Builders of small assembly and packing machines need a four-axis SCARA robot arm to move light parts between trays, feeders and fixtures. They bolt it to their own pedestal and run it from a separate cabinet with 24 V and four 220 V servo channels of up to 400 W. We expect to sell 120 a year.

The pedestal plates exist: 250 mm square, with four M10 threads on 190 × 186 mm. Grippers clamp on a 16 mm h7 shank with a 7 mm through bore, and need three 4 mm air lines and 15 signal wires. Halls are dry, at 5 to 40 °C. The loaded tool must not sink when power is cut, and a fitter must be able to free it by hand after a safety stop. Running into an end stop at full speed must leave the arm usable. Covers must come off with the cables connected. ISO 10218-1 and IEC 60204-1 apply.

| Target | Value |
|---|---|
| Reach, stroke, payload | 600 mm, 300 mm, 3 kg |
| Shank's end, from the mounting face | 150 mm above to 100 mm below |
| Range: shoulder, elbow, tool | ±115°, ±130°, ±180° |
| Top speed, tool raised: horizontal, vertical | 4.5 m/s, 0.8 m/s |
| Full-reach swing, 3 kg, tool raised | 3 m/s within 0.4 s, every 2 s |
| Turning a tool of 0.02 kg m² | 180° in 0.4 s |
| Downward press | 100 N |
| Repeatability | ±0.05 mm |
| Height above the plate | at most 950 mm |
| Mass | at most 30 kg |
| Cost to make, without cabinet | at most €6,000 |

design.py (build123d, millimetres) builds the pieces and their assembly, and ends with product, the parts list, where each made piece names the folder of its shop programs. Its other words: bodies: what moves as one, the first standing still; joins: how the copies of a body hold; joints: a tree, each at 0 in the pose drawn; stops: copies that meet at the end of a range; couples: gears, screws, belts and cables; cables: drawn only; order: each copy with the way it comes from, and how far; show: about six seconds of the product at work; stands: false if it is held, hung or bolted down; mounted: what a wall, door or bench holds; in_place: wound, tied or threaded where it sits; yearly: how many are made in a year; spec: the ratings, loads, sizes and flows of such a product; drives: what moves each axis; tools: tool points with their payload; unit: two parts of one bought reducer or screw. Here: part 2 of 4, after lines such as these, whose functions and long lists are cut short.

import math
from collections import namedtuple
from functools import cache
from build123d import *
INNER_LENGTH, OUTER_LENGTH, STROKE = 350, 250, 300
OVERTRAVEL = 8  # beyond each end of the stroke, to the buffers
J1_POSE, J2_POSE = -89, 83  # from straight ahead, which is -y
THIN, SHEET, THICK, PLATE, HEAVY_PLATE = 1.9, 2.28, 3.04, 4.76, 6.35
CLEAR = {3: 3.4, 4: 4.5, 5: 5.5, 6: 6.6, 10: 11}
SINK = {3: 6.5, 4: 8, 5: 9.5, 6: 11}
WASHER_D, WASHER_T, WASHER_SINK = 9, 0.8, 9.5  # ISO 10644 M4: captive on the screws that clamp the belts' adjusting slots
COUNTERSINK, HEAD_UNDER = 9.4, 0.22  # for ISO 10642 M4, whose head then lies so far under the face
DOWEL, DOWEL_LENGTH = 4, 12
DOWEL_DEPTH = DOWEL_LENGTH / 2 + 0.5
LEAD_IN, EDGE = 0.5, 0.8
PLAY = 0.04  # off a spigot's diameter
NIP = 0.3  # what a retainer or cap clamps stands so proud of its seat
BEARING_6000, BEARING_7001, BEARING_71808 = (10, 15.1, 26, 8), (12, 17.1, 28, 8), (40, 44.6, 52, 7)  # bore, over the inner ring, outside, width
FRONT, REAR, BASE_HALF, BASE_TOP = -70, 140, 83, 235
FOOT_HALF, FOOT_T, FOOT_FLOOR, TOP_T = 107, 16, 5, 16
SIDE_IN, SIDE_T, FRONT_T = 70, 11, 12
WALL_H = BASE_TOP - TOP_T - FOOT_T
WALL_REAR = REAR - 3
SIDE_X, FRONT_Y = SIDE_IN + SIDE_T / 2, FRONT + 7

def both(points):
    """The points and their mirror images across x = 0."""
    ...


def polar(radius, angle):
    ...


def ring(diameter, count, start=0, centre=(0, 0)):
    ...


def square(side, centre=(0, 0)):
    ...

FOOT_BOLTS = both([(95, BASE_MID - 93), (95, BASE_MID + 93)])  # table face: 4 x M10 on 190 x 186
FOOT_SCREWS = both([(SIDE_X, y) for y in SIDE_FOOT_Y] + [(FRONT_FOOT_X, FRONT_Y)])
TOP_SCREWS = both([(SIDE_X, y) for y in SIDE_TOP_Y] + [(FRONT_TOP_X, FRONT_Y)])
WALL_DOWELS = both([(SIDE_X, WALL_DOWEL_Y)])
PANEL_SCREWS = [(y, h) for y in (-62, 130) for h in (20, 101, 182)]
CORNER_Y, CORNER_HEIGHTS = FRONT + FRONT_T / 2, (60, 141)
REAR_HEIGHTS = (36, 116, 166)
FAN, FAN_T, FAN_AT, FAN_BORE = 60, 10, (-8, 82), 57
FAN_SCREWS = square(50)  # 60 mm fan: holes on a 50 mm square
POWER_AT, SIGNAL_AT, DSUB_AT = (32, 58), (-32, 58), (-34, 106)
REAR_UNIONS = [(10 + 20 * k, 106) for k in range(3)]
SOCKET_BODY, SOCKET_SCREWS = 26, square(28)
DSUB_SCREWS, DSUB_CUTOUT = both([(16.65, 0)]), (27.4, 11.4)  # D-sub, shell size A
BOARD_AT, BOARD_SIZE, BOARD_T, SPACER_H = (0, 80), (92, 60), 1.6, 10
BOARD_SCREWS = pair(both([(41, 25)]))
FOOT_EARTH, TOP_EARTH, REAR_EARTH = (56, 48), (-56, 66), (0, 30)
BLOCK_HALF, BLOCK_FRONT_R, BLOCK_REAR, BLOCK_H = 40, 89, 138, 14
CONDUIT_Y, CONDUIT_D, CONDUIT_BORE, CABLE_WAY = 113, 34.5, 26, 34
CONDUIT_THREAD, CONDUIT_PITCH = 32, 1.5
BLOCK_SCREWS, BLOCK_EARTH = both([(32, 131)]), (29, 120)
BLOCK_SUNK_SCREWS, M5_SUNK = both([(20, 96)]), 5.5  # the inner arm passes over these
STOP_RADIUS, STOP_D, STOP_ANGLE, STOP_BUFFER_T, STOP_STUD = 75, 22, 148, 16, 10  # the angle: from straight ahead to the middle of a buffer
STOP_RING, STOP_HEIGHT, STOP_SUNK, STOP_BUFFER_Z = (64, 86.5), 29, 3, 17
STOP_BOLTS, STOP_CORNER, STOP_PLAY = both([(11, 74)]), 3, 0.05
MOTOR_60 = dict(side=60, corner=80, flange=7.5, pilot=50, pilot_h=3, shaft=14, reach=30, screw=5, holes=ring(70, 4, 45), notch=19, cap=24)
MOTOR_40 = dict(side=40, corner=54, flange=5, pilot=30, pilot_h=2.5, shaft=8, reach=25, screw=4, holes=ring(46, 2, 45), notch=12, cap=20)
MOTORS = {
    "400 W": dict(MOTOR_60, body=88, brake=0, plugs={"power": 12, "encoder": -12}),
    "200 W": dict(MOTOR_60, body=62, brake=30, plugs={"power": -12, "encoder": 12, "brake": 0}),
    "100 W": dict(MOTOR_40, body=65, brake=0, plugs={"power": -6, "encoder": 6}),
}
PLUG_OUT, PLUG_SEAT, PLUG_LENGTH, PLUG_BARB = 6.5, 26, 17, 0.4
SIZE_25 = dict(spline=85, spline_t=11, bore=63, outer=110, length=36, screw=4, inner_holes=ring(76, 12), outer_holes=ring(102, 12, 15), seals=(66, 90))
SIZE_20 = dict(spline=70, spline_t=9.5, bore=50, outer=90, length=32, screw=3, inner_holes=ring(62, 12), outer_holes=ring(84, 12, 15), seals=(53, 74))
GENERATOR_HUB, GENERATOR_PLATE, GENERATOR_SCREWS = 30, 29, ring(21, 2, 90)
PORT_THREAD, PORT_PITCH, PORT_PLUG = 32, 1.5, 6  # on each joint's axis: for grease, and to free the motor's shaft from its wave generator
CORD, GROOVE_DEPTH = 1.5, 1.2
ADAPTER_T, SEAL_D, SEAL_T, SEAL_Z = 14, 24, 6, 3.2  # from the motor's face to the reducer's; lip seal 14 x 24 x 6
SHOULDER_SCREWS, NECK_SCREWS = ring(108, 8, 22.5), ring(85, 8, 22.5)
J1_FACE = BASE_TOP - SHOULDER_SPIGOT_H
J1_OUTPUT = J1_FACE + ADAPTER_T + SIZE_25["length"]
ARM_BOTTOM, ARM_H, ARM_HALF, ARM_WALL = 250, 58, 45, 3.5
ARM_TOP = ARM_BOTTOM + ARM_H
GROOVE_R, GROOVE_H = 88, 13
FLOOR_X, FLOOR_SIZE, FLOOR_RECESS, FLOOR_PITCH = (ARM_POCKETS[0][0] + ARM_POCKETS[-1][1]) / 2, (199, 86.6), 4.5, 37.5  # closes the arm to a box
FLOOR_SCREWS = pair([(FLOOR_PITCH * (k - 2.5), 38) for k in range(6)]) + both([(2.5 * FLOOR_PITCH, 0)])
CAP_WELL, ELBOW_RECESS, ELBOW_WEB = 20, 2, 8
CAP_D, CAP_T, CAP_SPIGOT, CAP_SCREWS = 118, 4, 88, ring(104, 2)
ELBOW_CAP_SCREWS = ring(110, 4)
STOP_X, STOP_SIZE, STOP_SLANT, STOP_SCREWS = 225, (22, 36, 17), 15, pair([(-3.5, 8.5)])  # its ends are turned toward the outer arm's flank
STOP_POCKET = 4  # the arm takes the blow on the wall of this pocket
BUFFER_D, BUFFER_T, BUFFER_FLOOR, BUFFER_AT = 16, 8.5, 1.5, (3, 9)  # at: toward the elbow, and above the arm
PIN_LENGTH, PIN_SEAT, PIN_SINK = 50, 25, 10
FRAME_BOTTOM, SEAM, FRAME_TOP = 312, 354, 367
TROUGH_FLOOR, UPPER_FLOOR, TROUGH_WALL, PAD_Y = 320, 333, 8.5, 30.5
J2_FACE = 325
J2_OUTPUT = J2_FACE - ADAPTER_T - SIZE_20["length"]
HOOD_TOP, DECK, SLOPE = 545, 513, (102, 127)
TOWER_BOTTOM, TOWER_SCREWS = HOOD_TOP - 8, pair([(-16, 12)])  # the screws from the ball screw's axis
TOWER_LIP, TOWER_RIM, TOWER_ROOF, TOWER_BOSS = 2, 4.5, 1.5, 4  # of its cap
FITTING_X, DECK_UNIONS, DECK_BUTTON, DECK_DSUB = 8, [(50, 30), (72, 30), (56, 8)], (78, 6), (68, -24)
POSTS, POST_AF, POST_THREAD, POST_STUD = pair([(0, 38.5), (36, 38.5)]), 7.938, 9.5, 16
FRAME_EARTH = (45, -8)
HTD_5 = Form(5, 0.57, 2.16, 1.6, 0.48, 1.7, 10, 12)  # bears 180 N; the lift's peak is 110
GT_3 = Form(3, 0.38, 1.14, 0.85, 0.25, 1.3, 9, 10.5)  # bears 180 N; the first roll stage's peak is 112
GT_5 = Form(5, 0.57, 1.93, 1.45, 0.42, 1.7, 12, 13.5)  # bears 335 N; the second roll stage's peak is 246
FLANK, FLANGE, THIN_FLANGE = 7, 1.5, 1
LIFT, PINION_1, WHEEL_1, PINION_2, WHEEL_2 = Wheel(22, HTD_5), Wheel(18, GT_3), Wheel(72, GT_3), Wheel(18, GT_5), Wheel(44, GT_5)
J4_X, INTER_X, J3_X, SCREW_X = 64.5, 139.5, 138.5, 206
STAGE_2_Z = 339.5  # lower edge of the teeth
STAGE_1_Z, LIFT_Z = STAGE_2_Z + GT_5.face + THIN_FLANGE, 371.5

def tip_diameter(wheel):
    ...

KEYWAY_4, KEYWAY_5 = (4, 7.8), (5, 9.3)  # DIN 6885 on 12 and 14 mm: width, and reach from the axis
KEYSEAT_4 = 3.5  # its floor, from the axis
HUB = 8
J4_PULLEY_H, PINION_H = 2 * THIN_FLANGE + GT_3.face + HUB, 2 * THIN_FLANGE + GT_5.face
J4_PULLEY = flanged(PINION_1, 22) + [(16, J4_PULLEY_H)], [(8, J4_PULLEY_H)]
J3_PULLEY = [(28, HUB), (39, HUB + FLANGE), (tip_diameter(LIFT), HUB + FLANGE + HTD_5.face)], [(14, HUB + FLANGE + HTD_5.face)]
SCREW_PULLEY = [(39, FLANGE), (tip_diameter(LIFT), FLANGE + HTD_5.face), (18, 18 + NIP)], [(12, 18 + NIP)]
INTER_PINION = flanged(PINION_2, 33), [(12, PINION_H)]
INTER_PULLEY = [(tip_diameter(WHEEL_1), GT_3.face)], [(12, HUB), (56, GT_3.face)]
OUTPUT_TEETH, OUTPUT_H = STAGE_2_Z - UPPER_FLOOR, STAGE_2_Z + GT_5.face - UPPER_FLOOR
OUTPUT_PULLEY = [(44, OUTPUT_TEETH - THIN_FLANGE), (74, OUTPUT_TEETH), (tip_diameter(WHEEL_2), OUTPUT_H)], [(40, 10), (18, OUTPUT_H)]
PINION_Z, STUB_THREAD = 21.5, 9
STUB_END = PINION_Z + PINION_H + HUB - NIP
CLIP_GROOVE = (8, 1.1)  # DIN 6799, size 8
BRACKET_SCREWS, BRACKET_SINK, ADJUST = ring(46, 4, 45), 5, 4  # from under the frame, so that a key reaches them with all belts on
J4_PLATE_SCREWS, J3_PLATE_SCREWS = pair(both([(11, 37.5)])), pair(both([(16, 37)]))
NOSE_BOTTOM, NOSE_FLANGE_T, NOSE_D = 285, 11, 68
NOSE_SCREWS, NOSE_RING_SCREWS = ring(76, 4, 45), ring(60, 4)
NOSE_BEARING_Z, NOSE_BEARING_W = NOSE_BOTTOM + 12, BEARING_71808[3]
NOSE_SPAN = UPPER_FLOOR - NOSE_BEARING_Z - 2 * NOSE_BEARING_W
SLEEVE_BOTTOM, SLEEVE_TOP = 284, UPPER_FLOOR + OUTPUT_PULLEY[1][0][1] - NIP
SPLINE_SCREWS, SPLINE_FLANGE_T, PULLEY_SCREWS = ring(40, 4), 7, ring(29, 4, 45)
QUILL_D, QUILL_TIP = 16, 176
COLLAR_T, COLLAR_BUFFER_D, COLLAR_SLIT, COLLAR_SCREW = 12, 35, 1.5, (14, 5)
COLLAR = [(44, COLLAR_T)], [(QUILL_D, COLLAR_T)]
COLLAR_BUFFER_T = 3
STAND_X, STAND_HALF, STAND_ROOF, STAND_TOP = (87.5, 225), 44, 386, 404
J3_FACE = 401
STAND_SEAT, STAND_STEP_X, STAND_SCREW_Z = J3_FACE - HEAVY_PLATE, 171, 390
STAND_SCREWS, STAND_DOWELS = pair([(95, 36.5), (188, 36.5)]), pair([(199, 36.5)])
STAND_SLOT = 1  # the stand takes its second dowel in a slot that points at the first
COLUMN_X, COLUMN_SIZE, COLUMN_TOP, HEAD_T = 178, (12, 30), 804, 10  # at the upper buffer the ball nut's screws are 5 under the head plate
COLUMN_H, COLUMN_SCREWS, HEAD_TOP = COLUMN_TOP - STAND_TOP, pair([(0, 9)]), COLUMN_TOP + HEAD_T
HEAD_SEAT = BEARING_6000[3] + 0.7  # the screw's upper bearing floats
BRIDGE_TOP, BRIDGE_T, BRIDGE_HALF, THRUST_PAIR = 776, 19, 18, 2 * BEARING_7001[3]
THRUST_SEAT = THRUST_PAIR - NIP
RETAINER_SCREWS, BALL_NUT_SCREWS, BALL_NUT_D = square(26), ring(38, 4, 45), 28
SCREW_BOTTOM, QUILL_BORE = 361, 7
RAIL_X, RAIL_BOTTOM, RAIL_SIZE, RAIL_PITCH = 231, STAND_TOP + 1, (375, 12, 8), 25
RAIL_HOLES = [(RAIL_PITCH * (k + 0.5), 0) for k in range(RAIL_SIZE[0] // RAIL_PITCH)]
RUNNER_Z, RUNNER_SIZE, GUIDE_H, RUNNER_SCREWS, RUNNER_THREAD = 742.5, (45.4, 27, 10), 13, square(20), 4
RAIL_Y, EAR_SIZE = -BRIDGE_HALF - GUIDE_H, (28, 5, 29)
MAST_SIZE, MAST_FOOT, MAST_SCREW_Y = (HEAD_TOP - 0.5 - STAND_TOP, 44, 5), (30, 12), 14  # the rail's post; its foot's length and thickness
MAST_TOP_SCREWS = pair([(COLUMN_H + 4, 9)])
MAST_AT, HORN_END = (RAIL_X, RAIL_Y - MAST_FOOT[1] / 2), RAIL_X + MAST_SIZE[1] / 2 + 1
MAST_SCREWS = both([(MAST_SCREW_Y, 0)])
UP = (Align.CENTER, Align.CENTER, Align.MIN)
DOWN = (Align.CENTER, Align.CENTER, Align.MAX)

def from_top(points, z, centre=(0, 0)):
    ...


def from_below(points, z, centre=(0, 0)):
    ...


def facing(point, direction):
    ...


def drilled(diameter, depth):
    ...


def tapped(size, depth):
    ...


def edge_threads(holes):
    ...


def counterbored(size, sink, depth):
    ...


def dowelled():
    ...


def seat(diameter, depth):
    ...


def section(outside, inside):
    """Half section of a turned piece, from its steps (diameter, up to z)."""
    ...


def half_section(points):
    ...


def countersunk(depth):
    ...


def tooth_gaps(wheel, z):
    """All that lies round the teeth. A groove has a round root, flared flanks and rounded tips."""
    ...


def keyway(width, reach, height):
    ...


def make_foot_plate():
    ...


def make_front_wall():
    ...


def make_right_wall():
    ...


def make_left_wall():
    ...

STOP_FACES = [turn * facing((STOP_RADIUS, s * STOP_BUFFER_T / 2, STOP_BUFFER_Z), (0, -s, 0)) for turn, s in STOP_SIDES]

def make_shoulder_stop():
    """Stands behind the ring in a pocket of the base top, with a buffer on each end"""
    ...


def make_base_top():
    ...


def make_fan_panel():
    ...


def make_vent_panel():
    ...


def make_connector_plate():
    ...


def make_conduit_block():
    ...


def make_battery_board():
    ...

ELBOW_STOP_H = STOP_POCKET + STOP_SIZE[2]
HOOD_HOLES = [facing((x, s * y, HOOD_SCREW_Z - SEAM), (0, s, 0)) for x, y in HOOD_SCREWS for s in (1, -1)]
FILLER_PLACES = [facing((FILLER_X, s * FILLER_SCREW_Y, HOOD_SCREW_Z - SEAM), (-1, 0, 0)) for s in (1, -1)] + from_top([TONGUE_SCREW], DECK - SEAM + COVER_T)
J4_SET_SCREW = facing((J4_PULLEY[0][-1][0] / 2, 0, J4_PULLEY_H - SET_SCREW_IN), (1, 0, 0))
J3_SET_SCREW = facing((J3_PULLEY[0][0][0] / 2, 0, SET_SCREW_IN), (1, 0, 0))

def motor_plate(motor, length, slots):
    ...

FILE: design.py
# ======== Lift drive
@cache
def make_lift_motor_plate():
    with BuildPart() as plate:
        extrude(motor_plate(MOTOR_60, 61, J3_PLATE_SCREWS), amount=HEAVY_PLATE)
        with Locations(from_top(MOTOR_60["holes"], HEAVY_PLATE)):
            tapped(5, HEAVY_PLATE)
    return plate.part


@cache
def make_lift_motor_pulley():
    (_, flange), (_, top) = J3_PULLEY[0][1:]
    with BuildPart() as pulley:
        revolve(section(*J3_PULLEY), Axis.Z)
        extrude(tooth_gaps(LIFT, flange), amount=HTD_5.face, mode=Mode.SUBTRACT)
        keyway(*KEYWAY_5, top)
        with Locations(J3_SET_SCREW):
            drilled(4, 8)
    return pulley.part


@cache
def make_screw_pulley():
    with BuildPart() as pulley:
        revolve(section(*SCREW_PULLEY), Axis.Z)
        extrude(tooth_gaps(LIFT, FLANGE), amount=HTD_5.face, mode=Mode.SUBTRACT)
        keyway(*KEYWAY_4, SCREW_PULLEY[0][-1][1])
    return pulley.part


@cache
def make_lift_stand():
    """Bridges the frame; carries the lift motor, the screw's thrust bearings, the column and, on a horn, the rail's post"""
    top, roof, low, heads = (z - FRAME_TOP for z in (STAND_TOP, STAND_ROOF, STAND_SEAT, STAND_SCREW_Z))
    with BuildPart() as stand:
        with BuildSketch() as plan:
            rear, front = STAND_X
            Polygon((rear, -STAND_HALF), (HORN_END, -STAND_HALF), (HORN_END, -PAD_Y), (front, -PAD_Y), (front, STAND_HALF), (rear, STAND_HALF), align=None)
            corners = plan.vertices().sort_by_distance((front, -PAD_Y))
            fillet(corners[0], 8)
            fillet([v for v in plan.vertices() if v.X > HORN_END - 1 or abs(v.Y) > STAND_HALF - 1], 4)
        extrude(amount=top)
        with Locations((STAND_STEP_X, 0, low)):
            Box(100, 100, 20, align=(Align.MAX, Align.CENTER, Align.MIN), mode=Mode.SUBTRACT)
        Box(500, 2 * PAD_Y, roof, align=UP, mode=Mode.SUBTRACT)
        with BuildSketch():  # for the pulley, and for changing its belt
            with Locations((J3_X, 0)):
                RectangleRounded(62, 58, 7)
        extrude(amount=top, mode=Mode.SUBTRACT)
        with Locations((SCREW_X, 0, top)):
            seat(BEARING_7001[2], THRUST_SEAT)
            drilled(24, top)
        with Locations(from_top(RETAINER_SCREWS, top, (SCREW_X, 0))):
            tapped(3, 7)
        with Locations(from_top(STAND_SCREWS, top)):
            counterbored(5, top - heads, top)
        with Locations(from_top(J3_PLATE_SCREWS, low, (J3_X, 0))):
            tapped(4, 9)
        with Locations(from_below(COLUMN_SCREWS, roof, (COLUMN_X, 0))):
            counterbored(5, 8, top - roof)
        with Locations(from_below(MAST_SCREWS, 0, MAST_AT)):
            counterbored(5, roof + 8, top)
        with Locations(from_below(STAND_DOWELS[:1], 0) + from_top([(COLUMN_X, 0), MAST_AT], top)):
            dowelled()
        with BuildSketch():
            with Locations(STAND_DOWELS[1]):
                SlotCenterToCenter(STAND_SLOT, DOWEL, rotation=90)
        extrude(amount=DOWEL_DEPTH, mode=Mode.SUBTRACT)
    return stand.part


# The column lies flat with its length along x.
COLUMN_ENDS = [(0, -1), (COLUMN_H, 1)]
COLUMN_HOLES = [(facing((x, y, COLUMN_SIZE[0] / 2), (way, 0, 0)), 5, 12) for x, way in COLUMN_ENDS for _, y in COLUMN_SCREWS]
COLUMN_DOWELS = [facing((x, 0, COLUMN_SIZE[0] / 2), (way, 0, 0)) for x, way in COLUMN_ENDS]


@cache
def make_lift_column():
    with BuildPart() as column:
        with BuildSketch():
            with Locations((COLUMN_H / 2, 0)):
                Rectangle(COLUMN_H, COLUMN_SIZE[1])
                with GridLocations(88, 0, 4, 1):
                    SlotOverall(76, 16, mode=Mode.SUBTRACT)
        extrude(amount=COLUMN_SIZE[0])
        edge_threads(COLUMN_HOLES)
        with Locations(COLUMN_DOWELS):
            dowelled()
    return column.part


# The rail's post lies flat too, on the face that carries the rail.
MAST_HOLES = [(facing((0, s * MAST_SCREW_Y, MAST_FOOT[1] / 2), (-1, 0, 0)), 5, 12) for s in (1, -1)]
MAST_DOWELS = [facing((0, 0, MAST_FOOT[1] / 2), (-1, 0, 0))]
MAST_RAIL_SCREWS = from_top(RAIL_HOLES[1:], MAST_SIZE[2], (RAIL_BOTTOM - STAND_TOP, 0))
MAST_END_SCREWS = from_top(RAIL_HOLES[:1], MAST_FOOT[1], (RAIL_BOTTOM - STAND_TOP, 0)) + from_top(MAST_TOP_SCREWS, MAST_SIZE[2])
HEAD_HOLES = [(facing((RAIL_X - SCREW_X + y, RAIL_Y, x - COLUMN_H), (0, -1, 0)), 4, 12.5) for x, y in MAST_TOP_SCREWS]


@cache
def make_rail_post():
    length, width, thickness = MAST_SIZE
    with BuildPart() as post:
        Box(length, width, thickness, align=(Align.MIN, Align.CENTER, Align.MIN))
        Box(MAST_FOOT[0], width, MAST_FOOT[1], align=(Align.MIN, Align.CENTER, Align.MIN))
        with Locations(MAST_RAIL_SCREWS + MAST_END_SCREWS):
            countersunk(MAST_FOOT[1])
        edge_threads(MAST_HOLES)
        with Locations(MAST_DOWELS):
            dowelled()
    return post.part


@cache
def make_head_plate():
    """Ties column and rail post together and steadies the top of the ball screw, whose axis is at the origin"""
    column, rail = (COLUMN_X - SCREW_X, 0), RAIL_X - SCREW_X
    with BuildPart() as plate:
        with BuildSketch() as plan:
            Polygon((-34, -17), (rail - 16, -17), (rail - 16, RAIL_Y), (rail + 16, RAIL_Y), (rail + 16, -14), (16, 17), (-34, 17), align=None)
            fillet([v for v in plan.vertices() if v.Y > RAIL_Y + 1], 6)
        extrude(amount=HEAD_T)
        with Locations((0, 0, HEAD_T)):
            seat(BEARING_6000[2], HEAD_SEAT)
            drilled(22, HEAD_T)
        with Locations(from_top(COLUMN_SCREWS, HEAD_T, column)):
            drilled(CLEAR[5], HEAD_T)
        with Locations(from_top(TOWER_SCREWS, HEAD_T)):
            tapped(4, HEAD_T)
        with Locations(from_below([column], 0)):
            dowelled()
        edge_threads(HEAD_HOLES)
    return plate.part


EAR_HOLES = [facing((RAIL_X - OUTER_LENGTH + x, EAR_SIZE[1] - BRIDGE_HALF, RUNNER_Z - BRIDGE_TOP + BRIDGE_T + z), (0, 1, 0)) for x, z in RUNNER_SCREWS]


@cache
def make_lift_bridge():
    """Ties the ball nut to the quill, whose axis is at the origin, and by an ear to the guide's runner"""
    nut = (SCREW_X - OUTER_LENGTH, 0)
    with BuildPart() as bridge:
        with BuildSketch():
            with Locations((nut[0] / 2, 0)):
                RectangleRounded(38 - nut[0], 2 * BRIDGE_HALF, 4)
        extrude(amount=BRIDGE_T)
        with Locations((RAIL_X - OUTER_LENGTH, -BRIDGE_HALF)):
            Box(*EAR_SIZE, align=(Align.CENTER, Align.MIN, Align.MAX))
        with Locations(EAR_HOLES):
            drilled(CLEAR[3], EAR_SIZE[1])
        with Locations((0, 0, BRIDGE_T)):
            seat(BEARING_7001[2], THRUST_SEAT)
            drilled(24, BRIDGE_T)
        with Locations((*nut, BRIDGE_T)):
            seat(BALL_NUT_D, BRIDGE_T)
        with Locations(from_top(RETAINER_SCREWS, BRIDGE_T)):
            tapped(3, 7)
        with Locations(from_top(BALL_NUT_SCREWS, BRIDGE_T, nut)):
            tapped(5, 11.5)
    return bridge.part


@cache
def make_bearing_retainer():
    with BuildPart() as retainer:
        with BuildSketch():
            RectangleRounded(36, 36, 5)
            Circle(12, mode=Mode.SUBTRACT)
            with Locations(RETAINER_SCREWS):
                Circle(CLEAR[3] / 2, mode=Mode.SUBTRACT)
        extrude(amount=SHEET)
    return retainer.part


COLLAR_HEAD = facing((*COLLAR_SCREW, COLLAR_T / 2), (0, 1, 0))
COLLAR_THREAD = (COLLAR_HEAD * Pos(0, 0, -COLLAR_SCREW[1] - COLLAR_SLIT / 2), 5, 18)


@cache
def make_stop_collar():
    with BuildPart() as collar:
        revolve(section(*COLLAR), Axis.Z)
        Box(30, COLLAR_SLIT, COLLAR_T, align=(Align.MIN, Align.CENTER, Align.MIN), mode=Mode.SUBTRACT)
        with Locations(COLLAR_HEAD):
            Cylinder(SINK[5] / 2, 20, align=UP, mode=Mode.SUBTRACT)
            drilled(CLEAR[5], COLLAR_SCREW[1])
        edge_threads([COLLAR_THREAD])
    return collar.part


@cache
def make_collar_buffer():
    with BuildPart() as buffer:
        with BuildSketch():
            Circle(COLLAR_BUFFER_D / 2)
            Circle(QUILL_D / 2 + 0.25, mode=Mode.SUBTRACT)
        extrude(amount=COLLAR_BUFFER_T)
    return buffer.part


# ======== Bought parts
HEAD_D = {3: 5.5, 4: 7, 5: 8.5, 6: 10, 10: 16}
KEY_AF = {3: 2.5, 4: 3, 5: 4, 6: 5, 10: 8}


def hexagon(across, z=0):
    with BuildSketch(Plane.XY.offset(z)) as sketch:
        RegularPolygon(across / 2, 6, major_radius=False)
    return sketch.sketch


@cache
def make_cap_screw(size, length):  # ISO 4762
    with BuildPart() as screw:
        Cylinder(size / 2, length, align=DOWN)
        Cylinder(HEAD_D[size] / 2, size, align=UP)
        chamfer(screw.faces().sort_by(Axis.Z)[-1].edges(), size / 12)
        extrude(hexagon(KEY_AF[size], size), amount=-0.55 * size, mode=Mode.SUBTRACT)
    return screw.part


@cache
def make_washer_screw(length):  # ISO 4762 M4 with its captive washer
    with BuildPart() as screw:
        Cylinder(WASHER_D / 2, WASHER_T, align=UP)
        with Locations((0, 0, WASHER_T)):
            add(make_cap_screw(4, length))
    return screw.part


def make_foot_bolt():
    return make_cap_screw(10, FOOT_T)  # drawn down to the table's face; its length suits the user's table


@cache
def make_button_screw(size, length):  # ISO 7380
    r, h = 0.95 * size, 0.55 * size
    with BuildPart() as screw:
        revolve(half_section([(0, -length), (size / 2, -length), (size / 2, 0), (r, 0), (r, 0.15 * h), (0.8 * r, 0.6 * h), (0.42 * r, h), (0, h)]), Axis.Z)
        extrude(hexagon(KEY_AF[size] - 0.5, h), amount=-0.6 * h, mode=Mode.SUBTRACT)
    return screw.part


@cache
def make_countersunk_screw(length):  # ISO 10642, M4
    with BuildPart() as screw:
        revolve(half_section([(0, -length), (2, -length), (2, -2.48), (4.48, 0), (0, 0)]), Axis.Z)
        extrude(hexagon(2.5), amount=-1.8, mode=Mode.SUBTRACT)
    return screw.part


@cache
def make_set_screw(size, length):  # ISO 4026
    with BuildPart() as screw:
        Cylinder(size / 2, length, align=DOWN)
        extrude(hexagon(size / 2), amount=-size / 2, mode=Mode.SUBTRACT)
    return screw.part


@cache
def make_post_stud():  # DIN 976; run in by hand, and drawn tight by its post's hexagon
    with BuildPart() as stud:
        Cylinder(2, POST_STUD, align=DOWN)
    return stud.part


@cache
def make_earth_bolt():  # ISO 4017, M5 x 25
    with BuildPart() as bolt:
        Cylinder(2.5, 25, align=DOWN)
        extrude(hexagon(8), amount=3.5)
    return bolt.part


JACK_H, JACK_STUD, JACK_THREAD = 4.8, 6, 2.85


@cache
def make_jack_post():  # holds a D-sub, and takes its plug's 4-40 screw
    with BuildPart() as post:
        extrude(hexagon(4.75), amount=JACK_H)
        Cylinder(1.5, JACK_STUD, align=DOWN)
        with Locations((0, 0, JACK_H)):
            drilled(JACK_THREAD, 4)
    return post.part


@cache
def make_port_plug():
    """Its O-ring lies in the head's underside"""
    with BuildPart() as plug:
        Cylinder(19, 4, align=UP)
        chamfer(plug.faces().sort_by(Axis.Z)[-1].edges(), 1)
        Cylinder(PORT_THREAD / 2, PORT_PLUG, align=DOWN)
        extrude(hexagon(10, 4), amount=-6, mode=Mode.SUBTRACT)
    return plug.part


@cache
def make_nut(thread, across, height):
    with BuildPart() as nut:
        extrude(hexagon(across), amount=height)
        Hole(thread / 2)
    return nut.part


@cache
def make_nylon_nut():  # ISO 10511, M4
    with BuildPart() as nut:
        extrude(hexagon(7), amount=3.2)
        Cylinder(3.1, 5, align=UP)
        Hole(2)
    return nut.part


LOCKNUT_H = 8


@cache
def make_locknut():
    """M12 x 1. Its boss, at z = 0, bears on an inner ring only; a brass-tipped screw in its side locks it."""
    with BuildPart() as nut:
        with BuildSketch(Plane.XY.offset(1)):
            Rectangle(19, 19)
            Circle(11, mode=Mode.INTERSECT)
        extrude(amount=LOCKNUT_H - 1)
        Cylinder(8.4, 1, align=UP)
        Hole(6)
        extrude(facing((9.5, 0, 4.5), (1, 0, 0)) * hexagon(2), amount=-1.5, mode=Mode.SUBTRACT)
    return nut.part


@cache
def make_ring(bore, outside, height):
    """A bearing's ring, a seal, a bush or, without a bore, a dowel; plain in section"""
    with BuildPart() as part:
        Cylinder(outside / 2, height, align=UP)
        chamfer(part.edges().filter_by(GeomType.CIRCLE), 0.3)
        if bore:
            Hole(bore / 2)
    return part.part


@cache
def make_inner_ring(bearing):
    """A bearing is its two rings, without balls and seals"""
    bore, land, _, width = bearing
    with BuildPart() as part:
        revolve(half_section([(bore / 2 + 0.3, 0), (land / 2, 0), (land / 2, width), (bore / 2 + 0.3, width), (bore / 2, width - 0.3), (bore / 2, 0.3)]), Axis.Z)
    return part.part


def make_outer_ring(bearing):
    _, land, outside, width = bearing
    return make_ring(land + 0.2, outside, width)


@cache
def make_e_clip():  # DIN 6799, size 8
    with BuildPart() as clip:
        Cylinder(8, 1, align=UP)
        Hole(4)
        Box(10, 6.5, 1, align=(Align.MIN, Align.CENTER, Align.MIN), mode=Mode.SUBTRACT)
    return clip.part


@cache
def make_o_ring(bore):
    with BuildPart() as part:
        Torus((bore + CORD) / 2, CORD / 2)
    return part.part


def key_seat(width, length, x, z):
    with BuildSketch(Plane.YZ.offset(x)) as slot:
        with Locations((0, z + length / 2)):
            SlotOverall(length, width, rotation=90)
    return slot.sketch


@cache
def make_key(width, length):  # DIN 6885 A
    with BuildPart() as key:
        extrude(key_seat(width, length, 0, 0), amount=width)
    return key.part


def motor_section(motor, z):
    """Square, with a notch down each corner for the flange screws."""
    with BuildSketch(Plane.XY.offset(z)) as sketch:
        Rectangle(motor["side"], motor["side"])
        with Locations(square(2 * motor["notch"] + 20)):
            RectangleRounded(20, 20, 4, mode=Mode.SUBTRACT)
    return sketch.sketch


@cache
def make_stator(power):
    """The flange's face is at z = 0, the shaft points to +z, the sockets lie along +x."""
    m = MOTORS[power]
    with BuildPart() as stator:
        with BuildSketch():
            Rectangle(m["side"], m["side"])
            Circle(m["corner"] / 2, mode=Mode.INTERSECT)
            with Locations(m["holes"]):
                Circle(CLEAR[m["screw"]] / 2, mode=Mode.SUBTRACT)
        extrude(amount=-m["flange"])
        extrude(motor_section(m, 0), amount=-m["body"])
        Cylinder((m["pilot"] - PLAY) / 2, m["pilot_h"], align=UP)
        chamfer(stator.faces().sort_by(Axis.Z)[-1].edges(), LEAD_IN)
        with Locations((m["side"] / 2 + PLUG_OUT, 0, 6 - PLUG_SEAT)):
            Box(2 * PLUG_OUT, 2 * max(m["plugs"].values()) + 12, 14, align=DOWN)
        for kind in m["plugs"]:
            with Locations(plug_place(power, kind)):
                add(plug_body(kind), mode=Mode.SUBTRACT)
        Hole(m["shaft"] / 2 + 0.05)
        with Locations((0, 0, -12)):
            drilled(m["side"] / 2 + 1, m["body"] - 22)
    return stator.part


def plug_place(power, kind):
    m = MOTORS[power]
    return Pos(m["side"] / 2 + PLUG_OUT, m["plugs"][kind], -PLUG_SEAT)


@cache
def plug_body(kind):
    """Each kind enters its own socket only, and one way round. A barb latches it."""
    with BuildPart() as plug:
        with BuildSketch():
            if kind == "power":
                Polygon((-4.5, -4.5), (4.5, -4.5), (4.5, 2.5), (2.5, 4.5), (-4.5, 4.5), align=None)
            elif kind == "brake":
                Polygon((-5.5, -2.5), (5.5, -2.5), (5.5, 1), (4, 2.5), (-5.5, 2.5), align=None)
            else:
                Circle(5)
                with Locations((5.3, 0)):
                    Rectangle(2, 10, mode=Mode.SUBTRACT)
        extrude(amount=-PLUG_LENGTH)
        back = plug.part.bounding_box().min.X
        with BuildSketch(Plane.XZ):
            Polygon((back + 0.5, -2), (back - PLUG_BARB, -6.5), (back + 0.5, -6.5), align=None)
        extrude(amount=1.2, both=True)
    return plug.part


@cache
def make_motor_plug(kind):
    with BuildPart() as plug:
        add(plug_body(kind))
        with Locations((plug.part.bounding_box().min.X + PLUG_BARB + 1.5, 0, -1.5)):
            Box(1.2, 12, PLUG_LENGTH, align=DOWN, mode=Mode.SUBTRACT)  # frees the latch for a thumb
    return plug.part


@cache
def make_rotor(power):
    m = MOTORS[power]
    r, end = m["shaft"] / 2, m["reach"]
    with BuildPart() as rotor:
        with Locations((0, 0, end)):
            Cylinder(r, end + m["body"] + m["brake"] + 8, align=DOWN)
        chamfer(rotor.faces().sort_by(Axis.Z)[-1].edges(), LEAD_IN)
        with Locations((0, 0, -12.1)):
            Cylinder(m["side"] / 4, m["body"] - 22.2, align=DOWN)
        if m["side"] == 60:
            extrude(key_seat(5, 40, r - 3, end - 20), amount=5, mode=Mode.SUBTRACT)
            with Locations((0, 0, end)):
                tapped(5, 12)
        else:
            with Locations((r - 0.5, 0, end)):
                Box(2, 10, 18, align=(Align.MIN, Align.CENTER, Align.MAX), mode=Mode.SUBTRACT)
    return rotor.part


@cache
def make_brake():
    m = MOTORS["200 W"]
    with BuildPart() as brake:
        extrude(motor_section(m, 0), amount=-m["brake"])
        Hole(m["shaft"] / 2 + 0.5)
    return brake.part


@cache
def make_encoder(power):
    m = MOTORS[power]
    with BuildPart() as encoder:
        Cylinder(m["side"] / 2 - 2.5, m["cap"], align=DOWN)
        fillet(encoder.faces().sort_by(Axis.Z)[0].edges(), 3)
        drilled(m["shaft"] + 1, 9)
    return encoder.part


def behind(power):
    """Where the encoder sits on its motor."""
    return Pos(0, 0, -MOTORS[power]["body"] - MOTORS[power]["brake"])


REDUCERS = {25: SIZE_25, 20: SIZE_20}


def race(unit, gap):
    """The vee of the crossed roller bearing, from the motor's side."""
    r, z = unit["spline"] / 2 + gap, (unit["spline_t"] + unit["length"]) / 2 - 2
    return [(r, z - 3), (r + 3, z), (r, z + 3)]


def seal_groove(bore, z):
    with BuildSketch(Plane.XY.offset(z)) as groove:
        Circle((bore + CORD) / 2 + 1.05)
        Circle((bore + CORD) / 2 - 1.05, mode=Mode.SUBTRACT)
    return groove.sketch


@cache
def make_circular_spline(size):
    """With the output bearing's inner ring. The motor's side is at z = 0."""
    u = REDUCERS[size]
    inner, outer, top = u["bore"] / 2, (u["spline"] - PLAY) / 2, u["length"] - 4
    with BuildPart() as spline:
        revolve(half_section([(inner, 0), (outer - LEAD_IN, 0), (outer, LEAD_IN), *race(u, -PLAY / 2), (outer, top), (inner + 1, top), (inner + 1, u["spline_t"]), (inner, u["spline_t"])]), Axis.Z)
        extrude(seal_groove(u["seals"][0], 0), amount=GROOVE_DEPTH, mode=Mode.SUBTRACT)
        with Locations(from_below(u["inner_holes"], 0)):
            drilled(CLEAR[u["screw"]], u["spline_t"])
            drilled(u["screw"], u["spline_t"] + 12)
    return spline.part


@cache
def make_flexspline(size):
    """Hat-shaped, with the output bearing's outer ring."""
    u = REDUCERS[size]
    cup, inner, outer, low, top = u["bore"] / 2 - 0.1, u["spline"] / 2 + 0.04, (u["outer"] - PLAY) / 2, u["spline_t"] + 1, u["length"]
    with BuildPart() as spline:
        revolve(half_section([(cup - 0.8, 1), (cup, 1), (cup, top - 3), (inner, top - 3), *race(u, 0.04)[::-1], (inner, low), (outer, low), (outer, top - LEAD_IN),
                              (outer - LEAD_IN, top), (inner - 1, top), (inner - 1, top - 2.2), (cup - 0.8, top - 2.2)]), Axis.Z)
        extrude(seal_groove(u["seals"][1], top), amount=-GROOVE_DEPTH, mode=Mode.SUBTRACT)
        with Locations(from_top(u["outer_holes"], top)):
            drilled(u["screw"], 12)
    return spline.part


@cache
def make_wave_generator(size):
    """Cam and flexible bearing as one round body"""
    u, top = REDUCERS[size], MOTOR_60["reach"] - ADAPTER_T
    r = u["bore"] / 2 - 0.95
    with BuildPart() as generator:
        revolve(half_section([(7, 1), (r, 1), (r, u["spline_t"]), (GENERATOR_HUB / 2, u["spline_t"]), (GENERATOR_HUB / 2, top), (7, top)]), Axis.Z)
        keyway(*KEYWAY_5, top)
        with Locations(from_top(GENERATOR_SCREWS, top)):
            drilled(3, 8)
    return generator.part


@cache
def make_ball_screw():
    """Its helical groove is left out"""
    shoulder, top = STAND_TOP + NIP - SCREW_BOTTOM, HEAD_TOP - SCREW_BOTTOM
    with BuildPart() as screw:
        revolve(section([(12, shoulder), (16, top - 8), (10, top + 3)], []), Axis.Z)
        with BuildSketch(Plane.XY.offset(top)):
            Circle(6)
            Circle(CLIP_GROOVE[0] / 2, mode=Mode.SUBTRACT)
        extrude(amount=CLIP_GROOVE[1], mode=Mode.SUBTRACT)
        extrude(key_seat(4, 10, KEYSEAT_4, LIFT_Z - SCREW_BOTTOM + 1), amount=4, mode=Mode.SUBTRACT)
    return screw.part


@cache
def make_ball_nut():  # DIN 69051 flange; its underside is at z = 0
    with BuildPart() as nut:
        with BuildSketch():
            Circle(24)
            Rectangle(40, 48, mode=Mode.INTERSECT)
            with Locations(BALL_NUT_SCREWS):
                Circle(CLEAR[5] / 2, mode=Mode.SUBTRACT)
        extrude(amount=10)
        Cylinder((BALL_NUT_D - PLAY) / 2, 47, align=DOWN)
        chamfer(nut.faces().sort_by(Axis.Z)[0].edges(), LEAD_IN)
        Hole(8.03)
    return nut.part


QUILL_SHOULDER = BRIDGE_TOP - THRUST_SEAT - QUILL_TIP
QUILL_END = QUILL_SHOULDER + THRUST_PAIR + LOCKNUT_H + 1
BALL_TRACKS = ring(QUILL_D, 3, 60)


@cache
def make_quill():
    with BuildPart() as quill:
        revolve(section([(QUILL_D, QUILL_SHOULDER), (12, QUILL_END)], [(QUILL_BORE, QUILL_END)]), Axis.Z)
        with Locations(BALL_TRACKS):
            Cylinder(1.3, QUILL_SHOULDER, align=UP, mode=Mode.SUBTRACT)
        with Locations(Rot(0, 0, 120) * Pos(QUILL_D / 2 - 1, 0, 15)):  # tool end: a flat 1 deep
            Box(2, 12, 10, align=(Align.MIN, Align.CENTER, Align.CENTER), mode=Mode.SUBTRACT)
        with Locations(Rot(0, 0, 120) * facing((QUILL_D / 2, 0, 30), (1, 0, 0))):  # and a cone seat
            Cone(0.1, 1.5, 1.4, align=DOWN, mode=Mode.SUBTRACT)
    return quill.part


@cache
def make_spline_nut():
    with BuildPart() as nut:
        revolve(section([(51, SPLINE_FLANGE_T), (31 - PLAY, 50)], []), Axis.Z)
        with BuildSketch():
            Circle(QUILL_D / 2 + 0.03)
            with Locations(BALL_TRACKS):
                Circle(1.27, mode=Mode.SUBTRACT)
        extrude(amount=50, mode=Mode.SUBTRACT)
        with Locations(from_below(SPLINE_SCREWS, 0)):
            counterbored(4, 4, SPLINE_FLANGE_T)
    return nut.part


def belt_loop(first, second, distance):
    """The area that a band round two circles encloses; the first is at the origin."""
    angle = math.degrees(math.acos((first - second) / distance))
    a, b = Vector(polar(first, angle)), Vector(polar(second, angle)) + Vector(distance, 0)
    c, d = Vector(b.X, -b.Y), Vector(a.X, -a.Y)
    return Face(Wire([Edge.make_line(b, a), Edge.make_three_point_arc(a, (-first, 0), d), Edge.make_line(d, c), Edge.make_three_point_arc(c, (distance + second, 0), b)]))


@cache
def make_guide_rail():
    """Along x, on z = 0; tapped from the back. Its ball tracks are left out"""
    with BuildPart() as rail:
        Box(*RAIL_SIZE, align=(Align.MIN, Align.CENTER, Align.MIN))
        with Locations(from_top(RAIL_HOLES, RAIL_SIZE[2])):
            drilled(4, RAIL_SIZE[2])
    return rail.part


@cache
def make_guide_runner():
    with BuildPart() as runner:
        with Locations((0, 0, GUIDE_H)):
            Box(*RUNNER_SIZE, align=DOWN)
        Box(RUNNER_SIZE[0], RAIL_SIZE[1] + 0.2, RAIL_SIZE[2] + 0.1, align=UP, mode=Mode.SUBTRACT)
        with Locations(from_top(RUNNER_SCREWS, GUIDE_H)):
            drilled(3, RUNNER_THREAD)
    return runner.part


@cache
def make_roll_motor_pulley():
    with BuildPart() as pulley:
        revolve(section(*J4_PULLEY), Axis.Z)
        extrude(tooth_gaps(PINION_1, THIN_FLANGE), amount=GT_3.face, mode=Mode.SUBTRACT)
        with Locations(J4_SET_SCREW):
            drilled(4, 6)
    return pulley.part


@cache
def make_intermediate_pulley():
    with BuildPart() as pulley:
        revolve(section(*INTER_PULLEY), Axis.Z)
        extrude(tooth_gaps(WHEEL_1, 0), amount=GT_3.face, mode=Mode.SUBTRACT)
        keyway(*KEYWAY_4, HUB)
    return pulley.part


@cache
def make_intermediate_pinion():
    with BuildPart() as pulley:
        revolve(section(*INTER_PINION), Axis.Z)
        extrude(tooth_gaps(PINION_2, THIN_FLANGE), amount=GT_5.face, mode=Mode.SUBTRACT)
        keyway(*KEYWAY_4, PINION_H)
    return pulley.part


@cache
def make_output_pulley():
    with BuildPart() as pulley:
        revolve(section(*OUTPUT_PULLEY), Axis.Z)
        extrude(tooth_gaps(WHEEL_2, OUTPUT_TEETH), amount=GT_5.face, mode=Mode.SUBTRACT)
        with Locations(from_top(PULLEY_SCREWS, OUTPUT_H)):
            counterbored(4, 4.5, OUTPUT_H - OUTPUT_PULLEY[1][0][1])
    return pulley.part


@cache
def make_belt(first, second, distance):
    """It lies on the tips of the pulleys' teeth, in the middle of their face; its own teeth are left out"""
    a, b, form = tip_diameter(first) / 2, tip_diameter(second) / 2, first.form
    edge = Pos(0, 0, (form.face - form.width) / 2)
    with BuildPart() as belt:
        extrude(edge * belt_loop(a + form.back, b + form.back, distance), amount=form.width, dir=(0, 0, 1))
        extrude(edge * belt_loop(a, b, distance), amount=form.width, dir=(0, 0, 1), mode=Mode.SUBTRACT)
    return belt.part


@cache
def make_fan_frame():
    with BuildPart() as frame:
        with BuildSketch():
            RectangleRounded(FAN, FAN, 4)
            Circle(FAN_BORE / 2, mode=Mode.SUBTRACT)
            with Locations(FAN_SCREWS):
                Circle(CLEAR[4] / 2, mode=Mode.SUBTRACT)
        extrude(amount=FAN_T)
        with BuildSketch():
            Circle(12)
            Rectangle(FAN - 1, 3)
            Rectangle(3, FAN - 1)
        extrude(amount=1.5)
        Cylinder(4, 7, align=UP)
    return frame.part


@cache
def make_fan_impeller():
    with BuildPart() as impeller:
        with Locations((0, 0, 1.7)):
            Cylinder(12, 7.6, align=UP)
        with Locations((0, 0, 5.5)):
            with PolarLocations(19, 7):
                Box(16, 12, 0.9, rotation=(28, 0, 0))
        Cylinder(4.05, 7.1, align=UP, mode=Mode.SUBTRACT)
    return impeller.part


GUARD_T = 1.6


@cache
def make_fan_guard():
    with BuildPart() as guard:
        with BuildSketch():
            for r in (28, 22, 16, 10):
                Circle(r + GUARD_T / 2)
                Circle(r - GUARD_T / 2, mode=Mode.SUBTRACT)
            with PolarLocations(22, 4, 45):
                Rectangle(24, GUARD_T)
            with Locations(FAN_SCREWS):
                Circle(4.2)
                Circle(CLEAR[4] / 2, mode=Mode.SUBTRACT)
        extrude(amount=GUARD_T)
    return guard.part


FITTING_H, FITTING_SOCKET, FITTING_HEX, SWIVEL_D = 35, 22, 7, 33


@cache
def make_conduit_fitting():
    """The fixed part: thread, hexagon and the spigot on which the swivel runs; their ball race is left out"""
    with BuildPart() as fitting:
        extrude(hexagon(39), amount=FITTING_HEX)
        Cylinder(SWIVEL_D / 2, FITTING_H - FITTING_SOCKET - 0.5, align=UP)
        Cylinder(CONDUIT_THREAD / 2, 12, align=DOWN)
        Hole(CONDUIT_BORE / 2)
    return fitting.part


@cache
def make_conduit_swivel():
    """Grips the conduit and turns with it."""
    height, gap = FITTING_H - FITTING_HEX, 0.1
    with BuildPart() as swivel:
        steps = [(40, 4), (43, 20), (41, 23), (44, height - gap)], [(SWIVEL_D + 2 * gap, height - FITTING_SOCKET - gap), (CONDUIT_D + 0.5, height - gap)]
        revolve(Pos(0, 0, FITTING_HEX + gap) * section(*steps), Axis.Z)
        with Locations((0, 0, 19)):
            with PolarLocations(21.3, 12):
                Box(1.6, 3, 14)
    return swivel.part


LANES, AIR_LANES = ring(18.6, 9), ring(5.2, 3)  # where each strand lies in the conduit
POWER_D, ENCODER_D, BRAKE_D, USER_D, EARTH_D, TUBE_D = 6, 5, 4, 5, 2.5, 4


@cache
def make_harness_grommet():
    """Drawn as free: the fitting's bore squeezes it onto the strands"""
    with BuildPart() as grommet:
        with BuildSketch():
            Circle(CONDUIT_BORE / 2 + 0.3)
            for at, diameter in zip(LANES + AIR_LANES, [POWER_D, ENCODER_D] * 3 + [BRAKE_D, USER_D, EARTH_D] + [TUBE_D] * 3):
                with Locations(at):
                    Circle(diameter / 2, mode=Mode.SUBTRACT)
        extrude(amount=6, both=True)
    return grommet.part


UNION_IN = 14


@cache
def make_air_union():
    with BuildPart() as union:
        extrude(hexagon(14), amount=5)
        revolve(Pos(0, 0, 5) * section([(12, 14), (8, 16), (11, 18.5)], []), Axis.Z)
        Cylinder(6, UNION_IN, align=DOWN)
        Hole(2.1)
    return union.part


BUTTON_IN, BUTTON_GUARD = 18, 18


@cache
def make_brake_button():
    """The plunger lies 2 under the rim of its guard, and is drawn in one with it"""
    with BuildPart() as button:
        revolve(section([(17, 3), (15, BUTTON_GUARD)], []), Axis.Z)
        Cylinder(6, BUTTON_IN, align=DOWN)
        with Locations((0, 0, BUTTON_GUARD)):
            drilled(12.5, 6)
        Cylinder(5.5, BUTTON_GUARD - 2, align=UP)
    return button.part


SOCKET_IN = 20


@cache
def make_round_socket(pins):
    with BuildPart() as socket:
        with BuildSketch():
            RectangleRounded(35, 35, 3)
            with Locations(SOCKET_SCREWS):
                Circle(CLEAR[3] / 2, mode=Mode.SUBTRACT)
        extrude(amount=3)
        with Locations((0, 0, -SOCKET_IN)):
            Cylinder(SOCKET_BODY / 2, SOCKET_IN + 18, align=UP)
        with Locations((0, 0, 18)):
            drilled(22, 12)
        with Locations((0, 11, 6)):
            Box(2.5, 3, 12, align=UP)  # the key
        with Locations(from_top(ring(16, pins - pins // 3, 90 + 180 / (pins - pins // 3)) + ring(8.5, pins // 3), 6)):
            Cylinder(0.6, 8, align=UP)
    return socket.part


DSUB_IN = 10


@cache
def make_dsub():
    with BuildPart() as socket:
        with BuildSketch():
            RectangleRounded(39.2, 12.5, 1)
            with Locations(DSUB_SCREWS):
                Circle(1.6, mode=Mode.SUBTRACT)
        extrude(amount=1)
        with BuildSketch() as shell:
            Trapezoid(25.5, 8, 80)
            fillet(shell.vertices(), 2)
        extrude(amount=7)
        with BuildSketch():
            RectangleRounded(DSUB_CUTOUT[0] - 1, DSUB_CUTOUT[1] - 1, 2)
        extrude(amount=-DSUB_IN)
        with Locations(from_top([(2.74 * (k - 3.5), -1.4) for k in range(8)] + [(2.74 * (k - 3), 1.4) for k in range(7)], 7)):
            drilled(1.1, 5)
    return socket.part

@cache
def make_board_spacer():
    with BuildPart() as spacer:
        extrude(hexagon(5.5), amount=SPACER_H)
        Cylinder(1.5, 4.5, align=DOWN)
        with Locations((0, 0, SPACER_H)):
            drilled(3, 7)
    return spacer.part


LUG_T, LUG_REACH, LUG_H, TOOTHED_T = 0.8, -6.5, 11, 0.5


@cache
def make_earth_lug():
    with BuildPart() as lug:
        with BuildSketch():
            Circle(4)
            Rectangle(-LUG_REACH, 3.4, align=(Align.MAX, Align.CENTER))
            Circle(2.15, mode=Mode.SUBTRACT)
        extrude(amount=LUG_T)
        with Locations((LUG_REACH, 0)):
            Cylinder(1.8, LUG_H, align=UP)
    return lug.part


@cache
def make_toothed_washer(size):  # DIN 6798 A, pressed flat; its teeth bite through the paint
    with BuildPart() as washer:
        with BuildSketch():
            Circle(size)
            Circle(size / 2 + 0.15, mode=Mode.SUBTRACT)
            with PolarLocations(size - 0.2, 11):
                Rectangle(1.4, 0.5, mode=Mode.SUBTRACT)
        extrude(amount=TOOTHED_T)
    return washer.part


@cache
def make_elbow_buffer():
    with BuildPart() as buffer:
        Cylinder(BUFFER_D / 2, BUFFER_T, align=UP)
        fillet(buffer.faces().sort_by(Axis.Z)[-1].edges(), 4)
        with Locations((0, 0, BUFFER_T)):
            drilled(6.2, BUFFER_T - BUFFER_FLOOR)
            drilled(3.2, BUFFER_T)
    return buffer.part


@cache
def make_shoulder_buffer():
    with BuildPart() as buffer:
        Cylinder(STOP_D / 2, STOP_BUFFER_T, align=UP)
        fillet(buffer.faces().sort_by(Axis.Z)[-1].edges(), 2)
        Cylinder(3, STOP_STUD, align=DOWN)
    return buffer.part


# ======== Where everything stands. The frames of the arms and their upright axes keep z = 0 on the table.
FLIP = Rot(180, 0, 0)
INNER = Rot(0, 0, J1_POSE - 90)
ELBOW = INNER * Pos(INNER_LENGTH, 0, 0)
OUTER = ELBOW * Rot(0, 0, J2_POSE)
QUILL, SCREW, INTER = (OUTER * Pos(x, 0, 0) for x in (OUTER_LENGTH, SCREW_X, INTER_X))
RIGHT, LEFT = (Plane((x, 0, FOOT_T), (0, 1, 0), (1, 0, 0)).location for x in (SIDE_IN, -SIDE_IN))
FRONT_WALL, REAR_PLATE = (Plane((0, y, FOOT_T), (-1, 0, 0), (0, 1, 0)).location for y in (FRONT, WALL_REAR))
REAR_FACE = REAR_PLATE * Pos(0, 0, THICK)
FAN_FACE = RIGHT * Pos(*FAN_AT, SIDE_T + THIN)
BOARD = Pos(*BOARD_AT, FOOT_FLOOR + SPACER_H)
PANEL_FACE = OUTER * Pos(0, 0, DECK)
J1_MOTOR = Pos(0, 0, J1_FACE) * Rot(0, 0, 90)
J2_MOTOR = OUTER * Pos(0, 0, J2_FACE) * Rot(0, 0, 180) * FLIP
J3_MOTOR = OUTER * Pos(J3_X, 0, J3_FACE) * Rot(0, 0, 180) * FLIP
J4_MOTOR = OUTER * Pos(J4_X, 0, FRAME_TOP + PLATE) * Rot(0, 0, -90) * FLIP
ARM_MOTORS = [J1_MOTOR, J2_MOTOR]
J1_UNIT, J2_UNIT = (motor * Pos(0, 0, ADAPTER_T) for motor in ARM_MOTORS)
J1_RING, J2_RING = INNER * Pos(0, 0, J1_FACE + ADAPTER_T), ELBOW * Pos(0, 0, J2_FACE - ADAPTER_T) * FLIP
STOP = INNER * Pos(STOP_X, 0, ARM_TOP - STOP_POCKET)
SHOULDER_STOP, PIN = Pos(0, 0, BASE_TOP - STOP_SUNK), INNER * Pos(STOP_RADIUS, 0, ARM_BOTTOM + GROOVE_H + PIN_SEAT - PIN_LENGTH)
FLOOR = INNER * Pos(FLOOR_X, 0, ARM_BOTTOM + FLOOR_RECESS - SHEET)
PORTS = [INNER * Pos(0, 0, ARM_TOP - CAP_WELL), ELBOW * Pos(0, 0, J2_OUTPUT - ELBOW_WEB) * FLIP]
HOOD, BRIDGE = OUTER * Pos(0, 0, SEAM), QUILL * Pos(0, 0, BRIDGE_TOP - BRIDGE_T)
MAST = OUTER * Plane((RAIL_X, RAIL_Y, STAND_TOP), (0, 0, 1), (0, -1, 0)).location
RAIL, RUNNER = (MAST * Pos(z - STAND_TOP, 0, 0) * FLIP for z in (RAIL_BOTTOM, RUNNER_Z))
SHAFT = INTER * Pos(0, 0, STAGE_2_Z - THIN_FLANGE - PINION_Z)
J3_WHEEL = J3_MOTOR * Pos(0, 0, J3_FACE - LIFT_Z - J3_PULLEY[0][-1][1])
J4_WHEEL = J4_MOTOR * Pos(0, 0, FRAME_TOP + PLATE - STAGE_1_Z - GT_3.face - THIN_FLANGE)
SPLINE_BOTTOM, PULLEY_TOP = SLEEVE_BOTTOM - SPLINE_FLANGE_T, UPPER_FLOOR + OUTPUT_H
LOWER_COLLAR_TOP, UPPER_COLLAR_Z = SPLINE_BOTTOM - OVERTRAVEL - COLLAR_BUFFER_T, PULLEY_TOP + STROKE + OVERTRAVEL + COLLAR_BUFFER_T
COLLARS = [QUILL * Pos(0, 0, z) * Rot(0, 0, 180) for z in (LOWER_COLLAR_TOP - COLLAR_T, UPPER_COLLAR_Z)]
SHAFT_ENDS = [motor * Pos(0, 0, MOTOR_60["reach"]) for motor in ARM_MOTORS] + [SHAFT * Pos(0, 0, STUB_END + NIP)]
RETAINERS = [SCREW * Pos(0, 0, STAND_TOP + NIP), QUILL * Pos(0, 0, BRIDGE_TOP + NIP)]
UNIONS = [REAR_FACE * Pos(*at) for at in REAR_UNIONS] + [PANEL_FACE * Pos(*at) * Rot(0, 0, 30) for at in DECK_UNIONS]
DSUBS = [REAR_FACE * Pos(*DSUB_AT), PANEL_FACE * Pos(*DECK_DSUB)]
BUTTON = PANEL_FACE * Pos(*DECK_BUTTON) * Rot(0, 0, 30)
EARTH_POINTS = [Pos(*FOOT_EARTH, FOOT_FLOOR), OUTER * Pos(*FRAME_EARTH, UPPER_FLOOR), REAR_PLATE * Pos(*REAR_EARTH) * FLIP, Pos(*TOP_EARTH, BASE_TOP - TOP_T) * Rot(0, 180, 0)]
EARTH_LUGS = [place * Pos(0, 0, TOOTHED_T) for place in EARTH_POINTS]
EARTH_BOLT = Pos(*BLOCK_EARTH, BASE_TOP + BLOCK_H)
MOTOR_PLACES = list(zip((*ARM_MOTORS, J3_MOTOR, J4_MOTOR), ("400 W", *MOTORS)))
FITTINGS = [Pos(0, CONDUIT_Y, BASE_TOP + BLOCK_H) * Rot(0, 0, 30), PANEL_FACE * Pos(FITTING_X, 0, 0)]
ARCH_START, ARCH_END = (fitting.position for fitting in FITTINGS)
ALONG = Vector(ARCH_END.X - ARCH_START.X, ARCH_END.Y - ARCH_START.Y).normalized()
ACROSS = ALONG.cross(Vector(0, 0, 1))
GROMMETS = [Plane(at + (0, 0, -4), ACROSS, (0, 0, up)).location for at, up in ((ARCH_START, 1), (ARCH_END, -1))]


def on(frame, places):
    return [frame * place for place in places]


def stack(frame, z, step, count=2):
    return [frame * Pos(0, 0, z + k * step) for k in range(count)]


PLACES = {
    "Foot bolt": from_top(FOOT_BOLTS, FOOT_T),
    "Foot screw": from_below(FOOT_SCREWS, 7),
    "Top screw": from_top(TOP_SCREWS, BASE_TOP - M5_SUNK),
    "Corner screw": [facing((s * (SIDE_IN + SIDE_T - 4.5), CORNER_Y, FOOT_T + h), (s, 0, 0)) for s in (1, -1) for h in CORNER_HEIGHTS],
    "Panel screw": [facing((s * (SIDE_IN + SIDE_T + THIN), y, FOOT_T + h), (s, 0, 0)) for s in (1, -1) for y, h in PANEL_SCREWS],
    "Rear screw": on(REAR_FACE, from_top(both([(SIDE_X, h) for h in REAR_HEIGHTS]), 0)),
    "Socket screw": on(REAR_FACE, from_top(SOCKET_SCREWS, 3, POWER_AT) + from_top(SOCKET_SCREWS, 3, SIGNAL_AT)),
    "D-sub screw": [p for socket in DSUBS for p in on(socket, from_top(DSUB_SCREWS, 1))],
    "D-sub nut": on(DSUBS[1], [p * Rot(0, 0, 30) for p in from_below(DSUB_SCREWS, -SHEET)]),
    "Fan screw": on(FAN_FACE, from_top(FAN_SCREWS, FAN_T + GUARD_T)),
    "Fan nut": on(FAN_FACE, from_below(FAN_SCREWS, -THIN)),
    "Board spacer": on(BOARD, from_top(BOARD_SCREWS, -SPACER_H)),
    "Board screw": on(BOARD, from_top(BOARD_SCREWS, BOARD_T)),
    "Earth screw": [lug * Pos(0, 0, LUG_T) for lug in EARTH_LUGS],
    "Block screw": from_top(BLOCK_SCREWS, BASE_TOP + BLOCK_H) + from_top(BLOCK_SUNK_SCREWS, BASE_TOP + BLOCK_H - M5_SUNK),
    "Shoulder buffer": on(SHOULDER_STOP, STOP_FACES),
    "Buffer screw": from_below(STOP_BOLTS, BASE_TOP - TOP_T),
    "Wall dowel": [p for z in (FOOT_T, FOOT_T + WALL_H) for p in from_top(WALL_DOWELS, z - DOWEL_LENGTH / 2)],
    "Shoulder adapter screw": from_below(SHOULDER_SCREWS, BASE_TOP - TOP_T + 7),
    "J1 spline screw": on(J1_MOTOR, from_below(SIZE_25["inner_holes"], 4.5)),
    "J1 output screw": on(INNER, from_top(SIZE_25["outer_holes"], J1_OUTPUT + 10)),
    "J2 spline screw": on(J2_MOTOR, from_below(SIZE_20["inner_holes"], 6.5)),
    "J2 output screw": on(ELBOW, from_below(SIZE_20["outer_holes"], J2_OUTPUT - ELBOW_WEB)),
    "Arm motor screw": [p for motor in ARM_MOTORS for p in on(motor, from_below(MOTOR_60["holes"], -MOTOR_60["flange"]))],
    "Motor plug": [motor * plug_place(power, "power") for motor, power in MOTOR_PLACES],
    "Encoder plug": [motor * plug_place(power, "encoder") for motor, power in MOTOR_PLACES],
    "Brake plug": [J3_MOTOR * plug_place("200 W", "brake")],
    "Generator screw": [p for end in SHAFT_ENDS[:2] for p in on(end, from_top(GENERATOR_SCREWS, SHEET))],
    "Cap screw": on(INNER, from_top(CAP_SCREWS, ARM_TOP + CAP_T - HEAD_UNDER)),
    "Floor screw": on(FLOOR, from_below(FLOOR_SCREWS, 0)),
    "Elbow cap screw": on(ELBOW, from_below(ELBOW_CAP_SCREWS, ARM_BOTTOM + ELBOW_RECESS - THIN)),
    "Elbow stop screw": on(STOP, from_top(STOP_SCREWS, ELBOW_STOP_H - M5_SUNK)),
    "Neck screw": on(OUTER, from_top(NECK_SCREWS, UPPER_FLOOR)),
    "Nose screw": on(QUILL, from_below(NOSE_SCREWS, FRAME_BOTTOM - NOSE_FLANGE_T)),
    "Nose retainer screw": on(QUILL, from_top(NOSE_RING_SCREWS, UPPER_FLOOR + SHEET)),
    "Spline nut screw": on(QUILL, from_below(SPLINE_SCREWS, SPLINE_BOTTOM + 4)),
    "Output pulley screw": on(QUILL, from_top(PULLEY_SCREWS, PULLEY_TOP - 4.5)),
    "Bracket screw": on(INTER, from_below(BRACKET_SCREWS, FRAME_BOTTOM + BRACKET_SINK)),
    "Motor plate screw": on(OUTER, from_top(J4_PLATE_SCREWS, FRAME_TOP + PLATE, (J4_X, 0)) + from_top(J3_PLATE_SCREWS, J3_FACE, (J3_X, 0))),
    "J4 motor screw": on(OUTER, from_top(MOTOR_40["holes"], FRAME_TOP + PLATE + MOTOR_40["flange"], (J4_X, 0))),
    "J3 motor screw": on(J3_MOTOR, from_below(MOTOR_60["holes"], -MOTOR_60["flange"])),
    "Stand screw": on(OUTER, from_top(STAND_SCREWS, STAND_SCREW_Z)),
    "Lift dowel": on(OUTER, from_top(STAND_DOWELS, FRAME_TOP - DOWEL_LENGTH / 2) + [Pos(COLUMN_X, 0, z - DOWEL_LENGTH / 2) for z in (STAND_TOP, COLUMN_TOP)]
                     + from_top([MAST_AT], STAND_TOP - DOWEL_LENGTH / 2)),
    "Column screw": on(OUTER, from_below(COLUMN_SCREWS, STAND_ROOF + 8, (COLUMN_X, 0)) + from_top(COLUMN_SCREWS, HEAD_TOP, (COLUMN_X, 0))),
    "Post foot screw": on(OUTER, from_below(MAST_SCREWS, STAND_ROOF + 8, MAST_AT)),
    "Post end screw": on(MAST, [place * Pos(0, 0, -HEAD_UNDER) for place in MAST_END_SCREWS]),
    "Rail screw": on(MAST, [place * Pos(0, 0, -HEAD_UNDER) for place in MAST_RAIL_SCREWS]),
    "Runner screw": on(BRIDGE, EAR_HOLES),
    "Retainer screw": [p for retainer in RETAINERS for p in on(retainer, from_top(RETAINER_SCREWS, SHEET))],
    "Ball nut screw": on(SCREW, from_top(BALL_NUT_SCREWS, BRIDGE_TOP + 10)),
    "Panel post": on(OUTER, from_top(POSTS, FRAME_TOP)),
    "Post stud": on(OUTER, from_top(POSTS, FRAME_TOP + POST_STUD / 2)),
    "User panel screw": on(PANEL_FACE, from_top(POSTS, 0)),
    "Hood screw": on(HOOD, HOOD_HOLES),
    "Filler screw": on(HOOD, FILLER_PLACES),
    "Cover screw": on(SCREW, from_top(TOWER_SCREWS, HEAD_TOP + TOWER_BOSS)),
}
BONDS = [("Panel screw", 4), ("Panel screw", 10), ("Hood screw", 4), ("Filler screw", 1), ("Cover screw", 1)]
PLACES["Earth lock washer"] = EARTH_POINTS + [PLACES[name][number - 1] for name, number in BONDS]
for name, number in BONDS:
    PLACES[name][number - 1] *= Pos(0, 0, TOOTHED_T)
NOSE_BEARINGS = stack(QUILL, NOSE_BEARING_Z, NOSE_BEARING_W + NOSE_SPAN)
THRUST_BEARINGS = [p for retainer in RETAINERS for p in stack(retainer, -THRUST_PAIR, 8)]
RADIAL_BEARINGS = stack(INTER, TROUGH_FLOOR, 8) + [SCREW * Pos(0, 0, HEAD_TOP - 8)]

if __name__ == "__main__":
    assembly = Compound(children=[
        Pos(0, 0, 0) * make_foot_plate(),  # Foot plate-1
        FRONT_WALL * make_front_wall(),  # Front wall-1
        RIGHT * make_right_wall(),  # Right wall-1
        LEFT * make_left_wall(),  # Left wall-1
        Pos(0, 0, BASE_TOP - TOP_T) * make_base_top(),  # Base top-1
        RIGHT * Pos(0, 0, SIDE_T) * make_fan_panel(),  # Fan panel-1
        LEFT * Pos(0, 0, -SIDE_T - THIN) * make_vent_panel(),  # Vent panel-1
        REAR_PLATE * make_connector_plate(),  # Connector plate-1
        SHOULDER_STOP * make_shoulder_stop(),  # Shoulder stop-1
        Pos(0, 0, BASE_TOP) * make_conduit_block(),  # Conduit block-1
        BOARD * make_battery_board(),  # Battery board-1
        FAN_FACE * make_fan_frame(),  # Fan frame-1
        FAN_FACE * make_fan_impeller(),  # Fan impeller-1
